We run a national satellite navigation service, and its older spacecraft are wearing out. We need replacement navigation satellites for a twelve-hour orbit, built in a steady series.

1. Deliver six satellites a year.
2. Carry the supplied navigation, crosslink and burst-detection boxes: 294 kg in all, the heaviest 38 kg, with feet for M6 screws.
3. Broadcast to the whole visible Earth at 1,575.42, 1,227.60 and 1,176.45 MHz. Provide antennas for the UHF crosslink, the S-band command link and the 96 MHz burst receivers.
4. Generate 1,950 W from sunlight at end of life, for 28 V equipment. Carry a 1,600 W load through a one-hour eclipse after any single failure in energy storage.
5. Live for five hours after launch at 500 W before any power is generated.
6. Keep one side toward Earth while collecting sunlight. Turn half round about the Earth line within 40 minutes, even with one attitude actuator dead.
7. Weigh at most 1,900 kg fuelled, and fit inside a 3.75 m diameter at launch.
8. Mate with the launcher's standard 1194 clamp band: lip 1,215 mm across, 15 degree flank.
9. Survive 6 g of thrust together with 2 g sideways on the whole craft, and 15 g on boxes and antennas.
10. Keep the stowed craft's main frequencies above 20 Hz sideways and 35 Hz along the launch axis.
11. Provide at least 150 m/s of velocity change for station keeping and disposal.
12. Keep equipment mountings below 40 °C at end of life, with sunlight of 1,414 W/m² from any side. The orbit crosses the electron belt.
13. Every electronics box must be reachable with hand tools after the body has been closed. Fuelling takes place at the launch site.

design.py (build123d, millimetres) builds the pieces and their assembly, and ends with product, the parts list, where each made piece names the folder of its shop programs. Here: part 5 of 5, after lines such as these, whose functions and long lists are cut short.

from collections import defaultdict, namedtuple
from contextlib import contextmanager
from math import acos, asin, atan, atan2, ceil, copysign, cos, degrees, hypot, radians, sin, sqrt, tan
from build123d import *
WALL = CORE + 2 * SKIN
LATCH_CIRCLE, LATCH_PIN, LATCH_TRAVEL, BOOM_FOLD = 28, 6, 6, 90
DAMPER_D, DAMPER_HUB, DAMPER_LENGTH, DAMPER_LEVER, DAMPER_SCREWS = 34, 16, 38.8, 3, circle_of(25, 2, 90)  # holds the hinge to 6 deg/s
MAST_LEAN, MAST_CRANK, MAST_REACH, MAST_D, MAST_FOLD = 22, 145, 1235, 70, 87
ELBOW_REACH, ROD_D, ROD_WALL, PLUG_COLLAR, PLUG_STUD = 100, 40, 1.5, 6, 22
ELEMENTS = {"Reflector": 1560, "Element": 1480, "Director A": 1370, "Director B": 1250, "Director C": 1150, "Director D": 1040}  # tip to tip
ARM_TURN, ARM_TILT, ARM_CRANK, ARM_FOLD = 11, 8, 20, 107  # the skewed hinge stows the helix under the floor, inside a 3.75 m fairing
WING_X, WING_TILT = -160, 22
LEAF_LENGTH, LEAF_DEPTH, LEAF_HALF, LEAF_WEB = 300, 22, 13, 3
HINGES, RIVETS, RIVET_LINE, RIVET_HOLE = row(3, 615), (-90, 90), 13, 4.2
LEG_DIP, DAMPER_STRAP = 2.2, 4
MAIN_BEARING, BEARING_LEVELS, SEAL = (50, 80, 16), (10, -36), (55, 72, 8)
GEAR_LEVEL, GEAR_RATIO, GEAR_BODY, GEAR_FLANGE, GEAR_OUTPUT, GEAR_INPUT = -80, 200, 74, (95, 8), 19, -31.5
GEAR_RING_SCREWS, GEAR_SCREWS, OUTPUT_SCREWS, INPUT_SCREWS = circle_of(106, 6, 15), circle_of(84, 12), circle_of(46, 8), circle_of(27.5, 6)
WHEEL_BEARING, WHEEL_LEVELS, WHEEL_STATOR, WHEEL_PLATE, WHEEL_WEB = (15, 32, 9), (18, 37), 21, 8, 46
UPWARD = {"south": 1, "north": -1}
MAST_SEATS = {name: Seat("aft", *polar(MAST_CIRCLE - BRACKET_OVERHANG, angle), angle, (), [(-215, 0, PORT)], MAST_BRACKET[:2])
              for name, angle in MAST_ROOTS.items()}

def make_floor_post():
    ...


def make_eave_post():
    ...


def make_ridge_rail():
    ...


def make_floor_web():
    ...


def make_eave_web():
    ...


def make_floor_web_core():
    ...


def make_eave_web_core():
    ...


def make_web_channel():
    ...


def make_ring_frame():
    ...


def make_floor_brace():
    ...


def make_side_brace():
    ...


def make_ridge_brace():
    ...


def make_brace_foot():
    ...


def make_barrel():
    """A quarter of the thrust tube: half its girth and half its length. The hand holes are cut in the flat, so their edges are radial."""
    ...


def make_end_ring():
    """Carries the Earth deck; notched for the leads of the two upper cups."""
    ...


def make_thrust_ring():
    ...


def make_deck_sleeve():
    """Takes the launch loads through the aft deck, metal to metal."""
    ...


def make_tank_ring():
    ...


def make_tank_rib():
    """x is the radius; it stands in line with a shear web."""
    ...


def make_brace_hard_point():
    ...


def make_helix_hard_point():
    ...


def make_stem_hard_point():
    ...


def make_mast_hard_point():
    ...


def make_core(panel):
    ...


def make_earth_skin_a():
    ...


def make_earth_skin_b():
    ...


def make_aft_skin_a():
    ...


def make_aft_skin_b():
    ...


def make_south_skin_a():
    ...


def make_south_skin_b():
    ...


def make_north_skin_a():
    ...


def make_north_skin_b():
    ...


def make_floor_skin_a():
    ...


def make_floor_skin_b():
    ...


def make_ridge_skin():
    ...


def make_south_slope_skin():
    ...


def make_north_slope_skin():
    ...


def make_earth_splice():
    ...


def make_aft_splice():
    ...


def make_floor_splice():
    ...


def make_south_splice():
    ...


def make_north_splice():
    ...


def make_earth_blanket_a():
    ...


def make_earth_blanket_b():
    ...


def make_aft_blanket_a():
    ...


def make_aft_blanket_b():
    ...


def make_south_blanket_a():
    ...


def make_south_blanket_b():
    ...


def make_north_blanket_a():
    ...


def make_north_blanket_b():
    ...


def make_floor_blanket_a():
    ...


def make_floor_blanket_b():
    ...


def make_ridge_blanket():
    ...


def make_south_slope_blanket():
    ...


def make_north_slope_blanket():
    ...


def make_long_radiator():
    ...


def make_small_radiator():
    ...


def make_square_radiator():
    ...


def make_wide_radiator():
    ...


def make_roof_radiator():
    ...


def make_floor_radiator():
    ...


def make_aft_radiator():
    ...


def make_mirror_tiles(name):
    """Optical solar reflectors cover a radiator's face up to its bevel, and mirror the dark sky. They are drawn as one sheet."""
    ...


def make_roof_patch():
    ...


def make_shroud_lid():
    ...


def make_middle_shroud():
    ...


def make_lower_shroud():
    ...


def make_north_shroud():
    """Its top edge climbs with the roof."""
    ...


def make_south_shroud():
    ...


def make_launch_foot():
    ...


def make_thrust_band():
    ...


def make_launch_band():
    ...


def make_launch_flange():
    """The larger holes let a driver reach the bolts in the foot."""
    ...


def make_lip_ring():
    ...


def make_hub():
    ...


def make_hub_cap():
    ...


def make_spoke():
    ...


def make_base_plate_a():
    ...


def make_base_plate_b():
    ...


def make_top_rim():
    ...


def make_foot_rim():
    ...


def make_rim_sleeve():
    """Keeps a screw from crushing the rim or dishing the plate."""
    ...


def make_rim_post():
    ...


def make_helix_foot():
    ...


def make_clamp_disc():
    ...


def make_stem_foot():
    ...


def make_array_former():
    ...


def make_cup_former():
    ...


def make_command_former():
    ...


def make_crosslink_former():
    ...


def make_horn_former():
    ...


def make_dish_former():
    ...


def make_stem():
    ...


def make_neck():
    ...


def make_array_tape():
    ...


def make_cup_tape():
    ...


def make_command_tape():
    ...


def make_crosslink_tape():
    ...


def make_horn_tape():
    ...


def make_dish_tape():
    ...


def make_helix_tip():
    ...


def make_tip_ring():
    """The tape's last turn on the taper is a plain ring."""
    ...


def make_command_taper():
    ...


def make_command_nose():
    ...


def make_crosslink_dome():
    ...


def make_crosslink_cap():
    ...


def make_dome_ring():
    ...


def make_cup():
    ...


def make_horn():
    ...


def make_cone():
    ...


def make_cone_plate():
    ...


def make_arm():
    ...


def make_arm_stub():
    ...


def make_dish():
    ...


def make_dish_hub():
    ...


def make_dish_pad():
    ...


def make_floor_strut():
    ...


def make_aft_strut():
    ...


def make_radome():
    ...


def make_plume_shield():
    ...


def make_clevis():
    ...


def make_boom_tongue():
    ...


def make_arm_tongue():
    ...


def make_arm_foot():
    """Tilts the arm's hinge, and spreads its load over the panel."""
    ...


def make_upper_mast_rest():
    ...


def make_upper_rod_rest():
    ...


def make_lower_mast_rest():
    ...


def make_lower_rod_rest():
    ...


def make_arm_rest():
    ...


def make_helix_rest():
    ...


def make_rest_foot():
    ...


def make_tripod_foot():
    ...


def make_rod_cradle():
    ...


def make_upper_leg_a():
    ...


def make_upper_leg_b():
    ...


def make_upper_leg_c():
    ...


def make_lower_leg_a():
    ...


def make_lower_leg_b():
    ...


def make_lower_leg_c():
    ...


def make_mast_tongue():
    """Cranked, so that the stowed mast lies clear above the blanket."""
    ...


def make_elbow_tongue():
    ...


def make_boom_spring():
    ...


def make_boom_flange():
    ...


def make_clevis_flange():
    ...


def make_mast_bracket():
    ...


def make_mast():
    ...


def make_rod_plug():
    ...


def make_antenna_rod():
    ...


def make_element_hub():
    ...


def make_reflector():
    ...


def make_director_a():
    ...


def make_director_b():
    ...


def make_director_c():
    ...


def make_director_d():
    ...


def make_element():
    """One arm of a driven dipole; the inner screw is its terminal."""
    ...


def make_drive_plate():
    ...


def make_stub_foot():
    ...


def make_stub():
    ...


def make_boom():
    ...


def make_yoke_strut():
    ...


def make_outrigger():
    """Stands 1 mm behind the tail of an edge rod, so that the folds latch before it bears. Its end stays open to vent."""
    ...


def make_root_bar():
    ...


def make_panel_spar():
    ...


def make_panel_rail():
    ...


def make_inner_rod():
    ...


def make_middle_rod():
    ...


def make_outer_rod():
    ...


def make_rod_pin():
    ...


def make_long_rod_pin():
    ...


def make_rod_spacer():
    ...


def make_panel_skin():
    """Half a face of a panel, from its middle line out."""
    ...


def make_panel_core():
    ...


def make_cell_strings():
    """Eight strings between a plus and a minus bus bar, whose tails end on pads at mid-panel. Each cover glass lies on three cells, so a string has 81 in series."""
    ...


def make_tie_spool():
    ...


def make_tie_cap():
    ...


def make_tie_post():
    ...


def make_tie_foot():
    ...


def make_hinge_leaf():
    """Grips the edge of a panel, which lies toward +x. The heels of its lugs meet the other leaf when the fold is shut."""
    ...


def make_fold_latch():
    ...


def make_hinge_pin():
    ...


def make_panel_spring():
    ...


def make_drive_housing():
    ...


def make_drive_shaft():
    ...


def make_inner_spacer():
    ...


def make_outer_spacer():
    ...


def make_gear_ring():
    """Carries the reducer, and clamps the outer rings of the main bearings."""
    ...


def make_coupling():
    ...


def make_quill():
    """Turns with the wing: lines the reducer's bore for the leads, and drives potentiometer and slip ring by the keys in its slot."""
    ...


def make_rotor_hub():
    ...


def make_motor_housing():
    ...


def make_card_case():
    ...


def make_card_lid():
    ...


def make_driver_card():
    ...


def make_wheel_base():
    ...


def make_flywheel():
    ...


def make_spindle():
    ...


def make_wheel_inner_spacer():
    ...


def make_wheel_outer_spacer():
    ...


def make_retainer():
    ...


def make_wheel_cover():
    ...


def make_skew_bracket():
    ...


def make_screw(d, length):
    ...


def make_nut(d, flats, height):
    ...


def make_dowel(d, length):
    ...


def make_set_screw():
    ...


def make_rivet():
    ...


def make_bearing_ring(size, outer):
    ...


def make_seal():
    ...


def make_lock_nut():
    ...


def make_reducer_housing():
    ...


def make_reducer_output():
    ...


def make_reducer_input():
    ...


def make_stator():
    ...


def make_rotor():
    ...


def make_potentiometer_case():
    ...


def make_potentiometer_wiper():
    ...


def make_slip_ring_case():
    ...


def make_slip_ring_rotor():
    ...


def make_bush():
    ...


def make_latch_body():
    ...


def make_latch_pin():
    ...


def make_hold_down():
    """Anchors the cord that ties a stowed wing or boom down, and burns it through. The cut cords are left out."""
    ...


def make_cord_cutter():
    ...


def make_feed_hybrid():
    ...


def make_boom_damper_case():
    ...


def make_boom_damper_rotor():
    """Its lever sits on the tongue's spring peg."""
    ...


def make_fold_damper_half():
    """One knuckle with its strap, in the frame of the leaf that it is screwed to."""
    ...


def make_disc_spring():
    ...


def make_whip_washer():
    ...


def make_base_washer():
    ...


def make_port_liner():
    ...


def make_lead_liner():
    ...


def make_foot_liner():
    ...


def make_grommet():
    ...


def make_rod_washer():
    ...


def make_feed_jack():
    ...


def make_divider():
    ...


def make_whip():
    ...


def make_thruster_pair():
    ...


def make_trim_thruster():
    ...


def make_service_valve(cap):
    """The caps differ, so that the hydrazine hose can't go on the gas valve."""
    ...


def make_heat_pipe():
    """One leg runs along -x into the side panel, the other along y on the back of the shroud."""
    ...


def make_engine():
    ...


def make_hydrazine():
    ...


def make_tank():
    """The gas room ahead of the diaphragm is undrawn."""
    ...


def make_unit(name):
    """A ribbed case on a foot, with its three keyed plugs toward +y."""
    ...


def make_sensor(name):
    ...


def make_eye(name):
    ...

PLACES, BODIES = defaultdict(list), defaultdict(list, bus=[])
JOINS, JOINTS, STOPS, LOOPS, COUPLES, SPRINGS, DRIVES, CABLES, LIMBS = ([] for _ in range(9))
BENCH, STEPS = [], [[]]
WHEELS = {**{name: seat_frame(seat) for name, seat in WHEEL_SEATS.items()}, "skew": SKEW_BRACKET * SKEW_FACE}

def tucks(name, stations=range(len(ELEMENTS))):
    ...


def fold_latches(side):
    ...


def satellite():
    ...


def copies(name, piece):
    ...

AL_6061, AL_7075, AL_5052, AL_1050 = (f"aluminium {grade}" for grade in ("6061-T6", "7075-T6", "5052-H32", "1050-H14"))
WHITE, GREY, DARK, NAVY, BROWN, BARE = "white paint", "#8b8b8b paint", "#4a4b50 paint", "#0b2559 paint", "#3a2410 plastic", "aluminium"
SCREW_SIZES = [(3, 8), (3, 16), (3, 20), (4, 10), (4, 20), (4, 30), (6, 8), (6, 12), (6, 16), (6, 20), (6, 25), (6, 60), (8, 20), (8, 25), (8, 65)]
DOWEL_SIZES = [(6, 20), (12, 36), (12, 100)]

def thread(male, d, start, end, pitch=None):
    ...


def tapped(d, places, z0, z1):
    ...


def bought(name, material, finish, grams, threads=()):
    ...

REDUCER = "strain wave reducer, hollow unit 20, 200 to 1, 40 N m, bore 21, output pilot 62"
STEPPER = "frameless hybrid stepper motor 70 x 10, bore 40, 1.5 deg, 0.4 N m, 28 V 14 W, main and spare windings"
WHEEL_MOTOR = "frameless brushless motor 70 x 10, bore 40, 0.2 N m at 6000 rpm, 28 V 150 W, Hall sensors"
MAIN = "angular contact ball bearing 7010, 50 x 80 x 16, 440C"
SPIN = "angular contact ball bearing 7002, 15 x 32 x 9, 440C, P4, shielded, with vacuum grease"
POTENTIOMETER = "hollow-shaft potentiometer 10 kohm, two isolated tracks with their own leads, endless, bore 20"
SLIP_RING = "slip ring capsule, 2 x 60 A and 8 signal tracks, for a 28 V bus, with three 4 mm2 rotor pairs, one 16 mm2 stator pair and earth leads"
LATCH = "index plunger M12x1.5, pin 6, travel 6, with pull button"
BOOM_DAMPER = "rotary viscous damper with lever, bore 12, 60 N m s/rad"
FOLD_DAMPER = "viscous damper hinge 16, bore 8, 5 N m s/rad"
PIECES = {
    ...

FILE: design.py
    "Trim thruster": bought("hydrazine thruster 4.4 N welded to its heated valve block, 28 V 9 W", "titanium", "#f3d67c plastic", 650),
    "Orbit thruster": bought("hydrazine thruster 22 N with valve, 28 V 30 W", "nickel alloy", "nickel", 720),
    "Main bearing outer ring": bought(MAIN, "bearing steel", "ground steel", 170),
    "Main bearing inner ring": bought(MAIN, "bearing steel", "ground steel", 90),
    "Wheel bearing outer ring": bought(SPIN, "bearing steel", "ground steel", 20),

    "Wheel bearing inner ring": bought(SPIN, "bearing steel", "ground steel", 10),
    "Lip seal": bought("rotary shaft seal 55 x 72 x 8, dry-running PTFE lip", "PTFE", "black plastic", 25),
    "Lock nut": bought("bearing lock nut KM10, M50x1.5", "stainless steel 304", "stainless steel", 140, [thread(False, 50, (0, 0, 0), (0, 0, 11), 1.5)]),
    "Reducer housing": bought(REDUCER, "alloy steel", "grey steel", 938),
    "Reducer output": bought(REDUCER, "bearing steel", "bright steel", 276, tapped(4, OUTPUT_SCREWS, GEAR_OUTPUT, GEAR_OUTPUT - 6)),
    "Reducer input": bought(REDUCER, "alloy steel", "bright steel", 120, tapped(3, INPUT_SCREWS, GEAR_INPUT, GEAR_INPUT + 5)),
    "Stepper stator": bought(STEPPER, "laminated silicon steel", "copper", 195),
    "Stepper rotor": bought(STEPPER, "steel with magnets", "nickel", 72),
    "Wheel stator": bought(WHEEL_MOTOR, "laminated silicon steel", "copper", 195),
    "Wheel rotor": bought(WHEEL_MOTOR, "steel with magnets", "nickel", 72),
    "Potentiometer case": bought(POTENTIOMETER, AL_6061, "blue paint", 55),
    "Potentiometer wiper": bought(POTENTIOMETER, AL_6061, "black plastic", 8),
    "Slip ring case": bought(SLIP_RING, AL_6061, "black paint", 260),
    "Slip ring rotor": bought(SLIP_RING, "brass", "gold", 180),
    "Bush": bought("flanged dry bush 12 x 14 x 24, PTFE lined", "bronze", "bronze", 9),
    "Latch body": bought(LATCH, "stainless steel 303", "stainless steel", 16, [thread(True, 12, (0, 0, -1), (0, 0, -20), 1.5)]),
    "Latch pin": bought(LATCH, "stainless steel 420", "stainless steel", 16),
    "Boom damper case": bought(BOOM_DAMPER, "stainless steel 303", "stainless steel", 170, tapped(4, DAMPER_SCREWS, 0, 9)),
    "Boom damper rotor": bought(BOOM_DAMPER, "stainless steel 303", "stainless steel", 55),
    **{f"Fold damper {half}": bought(FOLD_DAMPER, "stainless steel 303", NAVY, 48,
                                     [thread(False, 4, (RIVET_LINE, LEAF_HALF, 0), (RIVET_LINE, LEAF_HALF + DAMPER_STRAP, 0))]) for half in ("case", "rotor")},
    "Hold-down": bought("cord hold-down with two thermal knives, 4 kN, 28 V 15 W", "titanium", "titanium", 120),
    "Cord cutter": bought("thermal knife for a 1.5 mm cord, two heaters, 28 V 15 W", "titanium", "titanium", 10),
    "Feed hybrid": bought("VHF quadrature hybrid with two baluns, 50 ohm, 80 to 110 MHz", AL_6061, GREY, 30),
    "Disc spring": bought("disc spring DIN 2093 A 12.5 x 6.2 x 0.7, free height 1", "stainless spring steel 301", "stainless steel", 0.5),
    "Grommet": bought("flanged sleeve grommet for a 25 hole, bore 20", "silicone", "grey rubber", 1.5),
    "Lead liner": bought("cable bush for a 6 hole, bore 4, 7 long", "silicone", "grey rubber", 0.2),
    "Port liner": bought(f"cable bush for a 20 hole, bore 14, {WALL:g} long", "silicone", "grey rubber", 7.5),
    "Foot liner": bought("cable bush for a 22 hole, bore 18, 6 long", "silicone", "grey rubber", 1),
    "Rod washer": bought("PTFE washer 14.5 x 24 x 2", "PTFE", "white plastic", 1),
    "Rivet": {"bought": f"RIVET 4x{2 * LEAF_HALF}"},
    "Set screw": {"bought": "ISO4026 M4x4"},
    "Base washer": {"bought": "ISO7089 M6"},
    "Nut M6": {"bought": "ISO4032 M6"},
    "Nut M12": {"bought": "ISO4032 M12"},
    **{f"Screw M{d}x{length}": {"bought": f"ISO4762 M{d}x{length}"} for d, length in SCREW_SIZES},
    **{f"Dowel {d}x{length}": {"bought": f"ISO2338 {d}x{length}"} for d, length in DOWEL_SIZES},
}
for strip in ELEMENTS:
    PIECES[strip]["flexible"] = True
PIECES["Rod plug"]["threads"] = [thread(True, 12, (0, 0, -4), (0, 0, -PLUG_STUD))]
PIECES["Elbow tongue"]["threads"] = [thread(False, 12, (0, -ELBOW_REACH, 0), (0, PLUG_STUD + 3 - ELBOW_REACH, 0))]


def show():
    latches = {joint["name"]: LATCH_TRAVEL for joint in JOINTS if joint["type"] == "slide"} | fold_latches("south") | fold_latches("north")
    rear, front = (tucks("upper", stations) | tucks("lower", stations) for stations in (range(3), range(3, 6)))
    roots, folds = {f"{side} root": BOOM_FOLD for side in UPWARD}, {f"{side} fold {k}": 180 for side in UPWARD for k in (1, 2)}
    masts = {f"{name} {joint}": MAST_FOLD for name in MAST_SEATS for joint in ("root", "elbow")}  # equal springs and dampers open both hinges together
    track = lambda angle: {**{f"{side} wing": up * angle for side, up in UPWARD.items()}, **{f"{name} wheel": 8 * angle for name in WHEELS}}
    moves = [(track(WING_TILT) | latches | rear, 0.3), (front, 0.2), (masts, 0.6), ({"arm": ARM_FOLD}, 0.6), (roots | folds, 1.2),
             (dict.fromkeys(folds, 0) | dict.fromkeys(roots, 40), 1.4), (dict.fromkeys(roots, 0), 0.6), ({"arm": 0}, 0.7), (dict.fromkeys(masts, 0), 0.6),
             (dict.fromkeys(front | latches, 0), 0.2), (dict.fromkeys(rear, 0), 0.2), (track(360), 2.5)]
    return [{"move": move, "seconds": seconds} for move, seconds in moves]


if __name__ == "__main__":
    satellite()
    assembly = Compound(children=[
        *copies("Barrel", make_barrel()),  # Barrel
        *copies("Tank ring", make_tank_ring()),  # Tank ring
        *copies("End ring", make_end_ring()),  # End ring
        *copies("Tank rib", make_tank_rib()),  # Tank rib
        *copies("Ring frame", make_ring_frame()),  # Ring frame
        *copies("Web channel", make_web_channel()),  # Web channel
        *copies("Floor web core", make_floor_web_core()),  # Floor web core
        *copies("Eave web core", make_eave_web_core()),  # Eave web core
        *copies("Floor brace", make_floor_brace()),  # Floor brace
        *copies("Side brace", make_side_brace()),  # Side brace
        *copies("Ridge brace", make_ridge_brace()),  # Ridge brace
        *copies("Brace foot", make_brace_foot()),  # Brace foot
        *copies("Brace hard point", make_brace_hard_point()),  # Brace hard point
        *copies("Helix hard point", make_helix_hard_point()),  # Helix hard point
        *copies("Stem hard point", make_stem_hard_point()),  # Stem hard point
        *copies("Mast hard point", make_mast_hard_point()),  # Mast hard point
        *copies("Thrust ring", make_thrust_ring()),  # Thrust ring
        *copies("Deck sleeve", make_deck_sleeve()),  # Deck sleeve
        *copies("Thrust band", make_thrust_band()),  # Thrust band
        *copies("Lip ring", make_lip_ring()),  # Lip ring
        *copies("Earth splice", make_earth_splice()),  # Earth splice
        *copies("Aft splice", make_aft_splice()),  # Aft splice
        *copies("Floor splice", make_floor_splice()),  # Floor splice
        *copies("South splice", make_south_splice()),  # South splice
        *copies("North splice", make_north_splice()),  # North splice
        *copies("Tie foot", make_tie_foot()),  # Tie foot
        *copies("Tie post", make_tie_post()),  # Tie post
        *copies("Tie cap", make_tie_cap()),  # Tie cap
        *copies("Tie spool", make_tie_spool()),  # Tie spool
        *copies("Rest foot", make_rest_foot()),  # Rest foot
        *copies("Upper mast rest", make_upper_mast_rest()),  # Upper mast rest
        *copies("Upper rod rest", make_upper_rod_rest()),  # Upper rod rest
        *copies("Lower mast rest", make_lower_mast_rest()),  # Lower mast rest
        *copies("Lower rod rest", make_lower_rod_rest()),  # Lower rod rest
        *copies("Arm rest", make_arm_rest()),  # Arm rest
        *copies("Helix rest", make_helix_rest()),  # Helix rest
        *copies("Arm foot", make_arm_foot()),  # Arm foot
        *copies("Arm tongue", make_arm_tongue()),  # Arm tongue
        *copies("Floor web", make_floor_web()),  # Floor web
        *copies("Eave web", make_eave_web()),  # Eave web
        *copies("Floor post", make_floor_post()),  # Floor post
        *copies("Eave post", make_eave_post()),  # Eave post
        *copies("Ridge rail", make_ridge_rail()),  # Ridge rail
        *copies("Helix foot", make_helix_foot()),  # Helix foot
        *copies("Stem foot", make_stem_foot()),  # Stem foot
        *copies("Clamp disc", make_clamp_disc()),  # Clamp disc
        *copies("Wheel base", make_wheel_base()),  # Wheel base
        *copies("Card case", make_card_case()),  # Card case
        *copies("Card lid", make_card_lid()),  # Card lid
        *copies("Quill", make_quill()),  # Quill
        *copies("Element hub", make_element_hub()),  # Element hub
        *copies("Reflector", make_reflector()),  # Reflector
        *copies("Director A", make_director_a()),  # Director A
        *copies("Director B", make_director_b()),  # Director B
        *copies("Director C", make_director_c()),  # Director C
        *copies("Director D", make_director_d()),  # Director D
        *copies("Feed hybrid", make_feed_hybrid()),  # Feed hybrid
        *copies("Cord cutter", make_cord_cutter()),  # Cord cutter
        *copies("Tripod foot", make_tripod_foot()),  # Tripod foot
        *copies("Rod cradle", make_rod_cradle()),  # Rod cradle
        *copies("Upper leg A", make_upper_leg_a()),  # Upper leg A
        *copies("Upper leg B", make_upper_leg_b()),  # Upper leg B
        *copies("Upper leg C", make_upper_leg_c()),  # Upper leg C
        *copies("Lower leg A", make_lower_leg_a()),  # Lower leg A
        *copies("Lower leg B", make_lower_leg_b()),  # Lower leg B
        *copies("Lower leg C", make_lower_leg_c()),  # Lower leg C
        *copies("Earth skin A", make_earth_skin_a()),  # Earth skin A
        *copies("Earth skin B", make_earth_skin_b()),  # Earth skin B
        *copies("Aft skin A", make_aft_skin_a()),  # Aft skin A
        *copies("Aft skin B", make_aft_skin_b()),  # Aft skin B
        *copies("South skin A", make_south_skin_a()),  # South skin A
        *copies("South skin B", make_south_skin_b()),  # South skin B
        *copies("North skin A", make_north_skin_a()),  # North skin A
        *copies("North skin B", make_north_skin_b()),  # North skin B
        *copies("Floor skin A", make_floor_skin_a()),  # Floor skin A
        *copies("Floor skin B", make_floor_skin_b()),  # Floor skin B
        *copies("Ridge skin", make_ridge_skin()),  # Ridge skin
        *copies("South slope skin", make_south_slope_skin()),  # South slope skin
        *copies("North slope skin", make_north_slope_skin()),  # North slope skin
        *copies("Earth blanket A", make_earth_blanket_a()),  # Earth blanket A
        *copies("Earth blanket B", make_earth_blanket_b()),  # Earth blanket B
        *copies("Aft blanket A", make_aft_blanket_a()),  # Aft blanket A
        *copies("Aft blanket B", make_aft_blanket_b()),  # Aft blanket B
        *copies("South blanket A", make_south_blanket_a()),  # South blanket A
        *copies("South blanket B", make_south_blanket_b()),  # South blanket B
        *copies("North blanket A", make_north_blanket_a()),  # North blanket A
        *copies("North blanket B", make_north_blanket_b()),  # North blanket B
        *copies("Floor blanket A", make_floor_blanket_a()),  # Floor blanket A
        *copies("Floor blanket B", make_floor_blanket_b()),  # Floor blanket B
        *copies("Ridge blanket", make_ridge_blanket()),  # Ridge blanket
        *copies("South slope blanket", make_south_slope_blanket()),  # South slope blanket
        *copies("North slope blanket", make_north_slope_blanket()),  # North slope blanket
        *copies("Long radiator", make_long_radiator()),  # Long radiator
        *copies("Small radiator", make_small_radiator()),  # Small radiator
        *copies("Square radiator", make_square_radiator()),  # Square radiator
        *copies("Wide radiator", make_wide_radiator()),  # Wide radiator
        *copies("Roof radiator", make_roof_radiator()),  # Roof radiator
        *copies("Floor radiator", make_floor_radiator()),  # Floor radiator
        *copies("Root bar", make_root_bar()),  # Root bar
        *copies("Aft radiator", make_aft_radiator()),  # Aft radiator
        *copies("Roof patch", make_roof_patch()),  # Roof patch
        *copies("Shroud lid", make_shroud_lid()),  # Shroud lid
        *copies("Tip ring", make_tip_ring()),  # Tip ring
        *copies("Arm", make_arm()),  # Arm
        *copies("Arm stub", make_arm_stub()),  # Arm stub
        *copies("Cone plate", make_cone_plate()),  # Cone plate
        *copies("Middle shroud", make_middle_shroud()),  # Middle shroud
        *copies("Lower shroud", make_lower_shroud()),  # Lower shroud
        *copies("North shroud", make_north_shroud()),  # North shroud
        *copies("South shroud", make_south_shroud()),  # South shroud
        *copies("Skew bracket", make_skew_bracket()),  # Skew bracket
        *copies("Launch foot", make_launch_foot()),  # Launch foot
        *copies("Launch band", make_launch_band()),  # Launch band
        *copies("Launch flange", make_launch_flange()),  # Launch flange
        *copies("Foot rim", make_foot_rim()),  # Foot rim
        *copies("Top rim", make_top_rim()),  # Top rim
        *copies("Rim post", make_rim_post()),  # Rim post
        *copies("Drive plate", make_drive_plate()),  # Drive plate
        *copies("Stub foot", make_stub_foot()),  # Stub foot
        *copies("Boom flange", make_boom_flange()),  # Boom flange
        *copies("Clevis flange", make_clevis_flange()),  # Clevis flange
        *copies("Rim sleeve", make_rim_sleeve()),  # Rim sleeve
        *copies("Stub", make_stub()),  # Stub
        *copies("Boom", make_boom()),  # Boom
        *copies("Yoke strut", make_yoke_strut()),  # Yoke strut
        *copies("Mast", make_mast()),  # Mast
        *copies("Outrigger", make_outrigger()),  # Outrigger
        *copies("Inner rod", make_inner_rod()),  # Inner rod
        *copies("Middle rod", make_middle_rod()),  # Middle rod
        *copies("Outer rod", make_outer_rod()),  # Outer rod
        *copies("Hub", make_hub()),  # Hub
        *copies("Hub cap", make_hub_cap()),  # Hub cap
        *copies("Spoke", make_spoke()),  # Spoke
        *copies("Base plate A", make_base_plate_a()),  # Base plate A
        *copies("Base plate B", make_base_plate_b()),  # Base plate B
        *copies("Stem", make_stem()),  # Stem
        *copies("Dish hub", make_dish_hub()),  # Dish hub
        *copies("Dish pad", make_dish_pad()),  # Dish pad
        *copies("Floor strut", make_floor_strut()),  # Floor strut
        *copies("Aft strut", make_aft_strut()),  # Aft strut
        *copies("Panel rail", make_panel_rail()),  # Panel rail
        *copies("Panel spar", make_panel_spar()),  # Panel spar
        *copies("Panel skin", make_panel_skin()),  # Panel skin
        *copies("Clevis", make_clevis()),  # Clevis
        *copies("Boom tongue", make_boom_tongue()),  # Boom tongue
        *copies("Mast tongue", make_mast_tongue()),  # Mast tongue
        *copies("Elbow tongue", make_elbow_tongue()),  # Elbow tongue
        *copies("Rod plug", make_rod_plug()),  # Rod plug
        *copies("Mast bracket", make_mast_bracket()),  # Mast bracket
        *copies("Hinge leaf", make_hinge_leaf()),  # Hinge leaf
        *copies("Drive housing", make_drive_housing()),  # Drive housing
        *copies("Gear ring", make_gear_ring()),  # Gear ring
        *copies("Motor housing", make_motor_housing()),  # Motor housing
        *copies("Rotor hub", make_rotor_hub()),  # Rotor hub
        *copies("Cup", make_cup()),  # Cup
        *copies("Horn", make_horn()),  # Horn
        *copies("Cone", make_cone()),  # Cone
        *copies("Plume shield", make_plume_shield()),  # Plume shield
        *copies("Dish", make_dish()),  # Dish
        *copies("Wheel cover", make_wheel_cover()),  # Wheel cover
        *copies("Array former", make_array_former()),  # Array former
        *copies("Cup former", make_cup_former()),  # Cup former
        *copies("Command former", make_command_former()),  # Command former
        *copies("Crosslink former", make_crosslink_former()),  # Crosslink former
        *copies("Neck", make_neck()),  # Neck
        *copies("Antenna rod", make_antenna_rod()),  # Antenna rod
        *copies("Helix tip", make_helix_tip()),  # Helix tip
        *copies("Command taper", make_command_taper()),  # Command taper
        *copies("Command nose", make_command_nose()),  # Command nose
        *copies("Crosslink dome", make_crosslink_dome()),  # Crosslink dome
        *copies("Crosslink cap", make_crosslink_cap()),  # Crosslink cap
        *copies("Dome ring", make_dome_ring()),  # Dome ring
        *copies("Disc spring", make_disc_spring()),  # Disc spring
        *copies("Horn former", make_horn_former()),  # Horn former
        *copies("Horn tape", make_horn_tape()),  # Horn tape
        *copies("Dish former", make_dish_former()),  # Dish former
        *copies("Dish tape", make_dish_tape()),  # Dish tape
        *copies("Radome", make_radome()),  # Radome
        *copies("Array tape", make_array_tape()),  # Array tape
        *copies("Cup tape", make_cup_tape()),  # Cup tape
        *copies("Command tape", make_command_tape()),  # Command tape
        *copies("Crosslink tape", make_crosslink_tape()),  # Crosslink tape
        *copies("Rod spacer", make_rod_spacer()),  # Rod spacer
        *copies("Boom spring", make_boom_spring()),  # Boom spring
        *copies("Panel spring", make_panel_spring()),  # Panel spring
        *copies("Element", make_element()),  # Element
        *copies("Fold latch", make_fold_latch()),  # Fold latch
        *copies("Drive shaft", make_drive_shaft()),  # Drive shaft
        *copies("Inner spacer", make_inner_spacer()),  # Inner spacer
        *copies("Outer spacer", make_outer_spacer()),  # Outer spacer
        *copies("Coupling", make_coupling()),  # Coupling
        *copies("Flywheel", make_flywheel()),  # Flywheel
        *copies("Spindle", make_spindle()),  # Spindle
        *copies("Wheel inner spacer", make_wheel_inner_spacer()),  # Wheel inner spacer
        *copies("Wheel outer spacer", make_wheel_outer_spacer()),  # Wheel outer spacer
        *copies("Rod pin", make_rod_pin()),  # Rod pin
        *copies("Long rod pin", make_long_rod_pin()),  # Long rod pin
        *copies("Hinge pin", make_hinge_pin()),  # Hinge pin
        *copies("Retainer", make_retainer()),  # Retainer
        *copies("Driver card", make_driver_card()),  # Driver card
        *copies("Earth core", make_core("earth")),  # Earth core
        *copies("Aft core", make_core("aft")),  # Aft core
        *copies("South core", make_core("south")),  # South core
        *copies("North core", make_core("north")),  # North core
        *copies("Floor core", make_core("floor")),  # Floor core
        *copies("Ridge core", make_core("ridge")),  # Ridge core
        *copies("South slope core", make_core("south slope")),  # South slope core
        *copies("North slope core", make_core("north slope")),  # North slope core
        *copies("Rubidium clock", make_unit("Rubidium clock")),  # Rubidium clock
        *copies("Caesium clock", make_unit("Caesium clock")),  # Caesium clock
        *copies("Synthesiser", make_unit("Synthesiser")),  # Synthesiser
        *copies("Navigation data unit", make_unit("Navigation data unit")),  # Navigation data unit
        *copies("Burst processor", make_unit("Burst processor")),  # Burst processor
        *copies("Crosslink radio", make_unit("Crosslink radio")),  # Crosslink radio
        *copies("Transmitter", make_unit("Transmitter")),  # Transmitter
        *copies("Converter", make_unit("Converter")),  # Converter
        *copies("Combiner", make_unit("Combiner")),  # Combiner
        *copies("Command radio", make_unit("Command radio")),  # Command radio
        *copies("Power regulator", make_unit("Power regulator")),  # Power regulator
        *copies("Battery", make_unit("Battery")),  # Battery
        *copies("Computer", make_unit("Computer")),  # Computer
        *copies("Gyro unit", make_unit("Gyro unit")),  # Gyro unit
        *copies("Wheel driver", make_unit("Wheel driver")),  # Wheel driver
        *copies("Firing unit", make_unit("Firing unit")),  # Firing unit
        *copies("Fuse unit", make_unit("Fuse unit")),  # Fuse unit
        *copies("Valve panel", make_unit("Valve panel")),  # Valve panel
        *copies("Torque rod", make_unit("Torque rod")),  # Torque rod
        *copies("X-ray sensor", make_sensor("X-ray sensor")),  # X-ray sensor
        *copies("Earth sensor", make_sensor("Earth sensor")),  # Earth sensor
        *copies("Sun sensor", make_sensor("Sun sensor")),  # Sun sensor
        *copies("Coarse Sun sensor", make_sensor("Coarse Sun sensor")),  # Coarse Sun sensor
        *copies("Umbilical box", make_sensor("Umbilical box")),  # Umbilical box
        *copies("Arm switch", make_sensor("Arm switch")),  # Arm switch
        *copies("Optical sensor", make_eye("Optical sensor")),  # Optical sensor
        *copies("Dosimeter", make_eye("Dosimeter")),  # Dosimeter
        *copies("Laser reflector", make_eye("Laser reflector")),  # Laser reflector
        *copies("Panel core", make_panel_core()),  # Panel core
        *copies("Cell strings", make_cell_strings()),  # Cell strings
        *copies("Roof mirror tiles", make_mirror_tiles("Roof radiator")),  # Roof mirror tiles
        *copies("Floor mirror tiles", make_mirror_tiles("Floor radiator")),  # Floor mirror tiles
        *copies("Tank", make_tank()),  # Tank
        *copies("Feed divider", make_divider()),  # Feed divider
        *copies("Feed jack", make_feed_jack()),  # Feed jack
        *copies("Whip", make_whip()),  # Whip
        *copies("Whip washer", make_whip_washer()),  # Whip washer
        *copies("Thruster pair", make_thruster_pair()),  # Thruster pair
        *copies("Trim thruster", make_trim_thruster()),  # Trim thruster
        *copies("Fill valve", make_service_valve(22)),  # Fill valve
        *copies("Gas valve", make_service_valve(19)),  # Gas valve
        *copies("Hydrazine", make_hydrazine()),  # Hydrazine
        *copies("Heat pipe", make_heat_pipe()),  # Heat pipe
        *copies("Orbit thruster", make_engine()),  # Orbit thruster
        *copies("Main bearing outer ring", make_bearing_ring(MAIN_BEARING, True)),  # Main bearing outer ring
        *copies("Main bearing inner ring", make_bearing_ring(MAIN_BEARING, False)),  # Main bearing inner ring
        *copies("Wheel bearing outer ring", make_bearing_ring(WHEEL_BEARING, True)),  # Wheel bearing outer ring
        *copies("Wheel bearing inner ring", make_bearing_ring(WHEEL_BEARING, False)),  # Wheel bearing inner ring
        *copies("Lip seal", make_seal()),  # Lip seal
        *copies("Lock nut", make_lock_nut()),  # Lock nut
        *copies("Reducer housing", make_reducer_housing()),  # Reducer housing
        *copies("Reducer output", make_reducer_output()),  # Reducer output
        *copies("Reducer input", make_reducer_input()),  # Reducer input
        *copies("Stepper stator", make_stator()),  # Stepper stator
        *copies("Stepper rotor", make_rotor()),  # Stepper rotor
        *copies("Wheel stator", make_stator()),  # Wheel stator
        *copies("Wheel rotor", make_rotor()),  # Wheel rotor
        *copies("Potentiometer case", make_potentiometer_case()),  # Potentiometer case
        *copies("Potentiometer wiper", make_potentiometer_wiper()),  # Potentiometer wiper
        *copies("Slip ring case", make_slip_ring_case()),  # Slip ring case
        *copies("Slip ring rotor", make_slip_ring_rotor()),  # Slip ring rotor
        *copies("Bush", make_bush()),  # Bush
        *copies("Latch body", make_latch_body()),  # Latch body
        *copies("Latch pin", make_latch_pin()),  # Latch pin
        *copies("Boom damper case", make_boom_damper_case()),  # Boom damper case
        *copies("Boom damper rotor", make_boom_damper_rotor()),  # Boom damper rotor
        *copies("Fold damper case", make_fold_damper_half()),  # Fold damper case
        *copies("Fold damper rotor", make_fold_damper_half()),  # Fold damper rotor
        *copies("Hold-down", make_hold_down()),  # Hold-down
        *copies("Grommet", make_grommet()),  # Grommet
        *copies("Lead liner", make_lead_liner()),  # Lead liner
        *copies("Port liner", make_port_liner()),  # Port liner
        *copies("Foot liner", make_foot_liner()),  # Foot liner
        *copies("Rod washer", make_rod_washer()),  # Rod washer
        *copies("Rivet", make_rivet()),  # Rivet
        *copies("Set screw", make_set_screw()),  # Set screw
        *copies("Base washer", make_base_washer()),  # Base washer
        *copies("Nut M6", make_nut(6, 10, 5.2)),  # Nut M6
        *copies("Nut M12", make_nut(12, 18, 10.8)),  # Nut M12
        *copies("Screw M3x8", make_screw(3, 8)),  # Screw M3x8
        *copies("Screw M3x16", make_screw(3, 16)),  # Screw M3x16
        *copies("Screw M3x20", make_screw(3, 20)),  # Screw M3x20
        *copies("Screw M4x10", make_screw(4, 10)),  # Screw M4x10
        *copies("Screw M4x20", make_screw(4, 20)),  # Screw M4x20
        *copies("Screw M4x30", make_screw(4, 30)),  # Screw M4x30
        *copies("Screw M6x8", make_screw(6, 8)),  # Screw M6x8
        *copies("Screw M6x12", make_screw(6, 12)),  # Screw M6x12
        *copies("Screw M6x16", make_screw(6, 16)),  # Screw M6x16
        *copies("Screw M6x20", make_screw(6, 20)),  # Screw M6x20
        *copies("Screw M6x25", make_screw(6, 25)),  # Screw M6x25
        *copies("Screw M6x60", make_screw(6, 60)),  # Screw M6x60
        *copies("Screw M8x20", make_screw(8, 20)),  # Screw M8x20
        *copies("Screw M8x25", make_screw(8, 25)),  # Screw M8x25
        *copies("Screw M8x65", make_screw(8, 65)),  # Screw M8x65
        *copies("Dowel 6x20", make_dowel(6, 20)),  # Dowel 6x20

        *copies("Dowel 12x36", make_dowel(12, 36)),  # Dowel 12x36
        *copies("Dowel 12x100", make_dowel(12, 100)),  # Dowel 12x100
    ])

    product = {
        "name": "GPS Block IIF navigation satellite",
        "yearly": 6,
        "pieces": PIECES,
        "bodies": BODIES,
        "joins": JOINS,
        "joints": JOINTS,  # the springs are sized for orbit: on the ground, wings and booms hang from a weight-relief rig
        "stops": STOPS,
        "loops": LOOPS,
        "couples": COUPLES,
        "springs": SPRINGS,
        "limbs": LIMBS,
        "drives": DRIVES,
        # Rails   array: two wings, each 24 sunlit strings of 81 cells of 0.4 V: 32 V, 38 A when new and 31 A at end of life; each panel's 12.7 A by
        #         its own wing lead (2 x 4 mm2) to the 2 x 60 A slip ring, and on by the array lead (2 x 16 mm2) to the 3000 W power regulator
        #         battery: two, 30 V 110 Ah, 35 A each in eclipse and 70 A with one out, each by a bus lead (2 x 25 mm2) to the power regulator,
        #         which reads its thermistors by a signal lead
        #         main: power regulator, 28 V 70 A, by the bus lead (2 x 25 mm2) to the floor's 100 A fuse unit, and on by the main leads
        #         (2 x 10 mm2, 30 A at most) to the other three; each unit's lead carries its fused supply and the data bus
        #         logic: 5 V 0.1 A from the regulator on each driver card
        # Earth: each panel by a 0.75 mm2 core of its wing lead, through two signal tracks of the slip ring and a braid to one of the drive's screws
        # Wing stepper, 0.25 A a phase: the two bridges (0.6 A, 1.2 A peak) of the main or the spare card, each by its own motor lead to its own
        #         windings; the fuse unit keeps the spare off and clears a latch-up. Detent torque holds the wing, so there is no brake
        # Wing potentiometer: each card feeds and reads its own track, through resistors and its own signal lead
        # Wheel motors, 5.4 A, and their Hall sensors: wheel driver, 4 x 6 A, by the motor leads
        # Earth, Sun and coarse Sun sensors and arm switch: computer; X-ray sensor, optical sensor and dosimeter: burst processor; all by their own leads
        # Torque rods, valves, hold-downs and cord cutters (0.5 A each): firing unit, 10 A, by their leads; the arming plugs in the umbilical box cut all drives
        # Tank, line and valve heaters, 2 A in all, on thermostats: the valve panel, by a lead from the ridge's fuse unit
        # Clocks to synthesiser, data unit, transmitters, combiner, divider and helices, radios to their antennas, and Yagis to the burst processor: coaxial cable
        "cables": CABLES,
        "order": BENCH + STEPS[0],
        "show": show(),
        "balances": True,
        "stands": False,
        "mounted": ["Lip ring-1"],  # held there by the clamp band of the launcher or a stand, and free in orbit
        "spec": {"grams": 1630000, "volts": 28, "watts": 1950},  # launch mass with propellant, and array power at end of life
    }
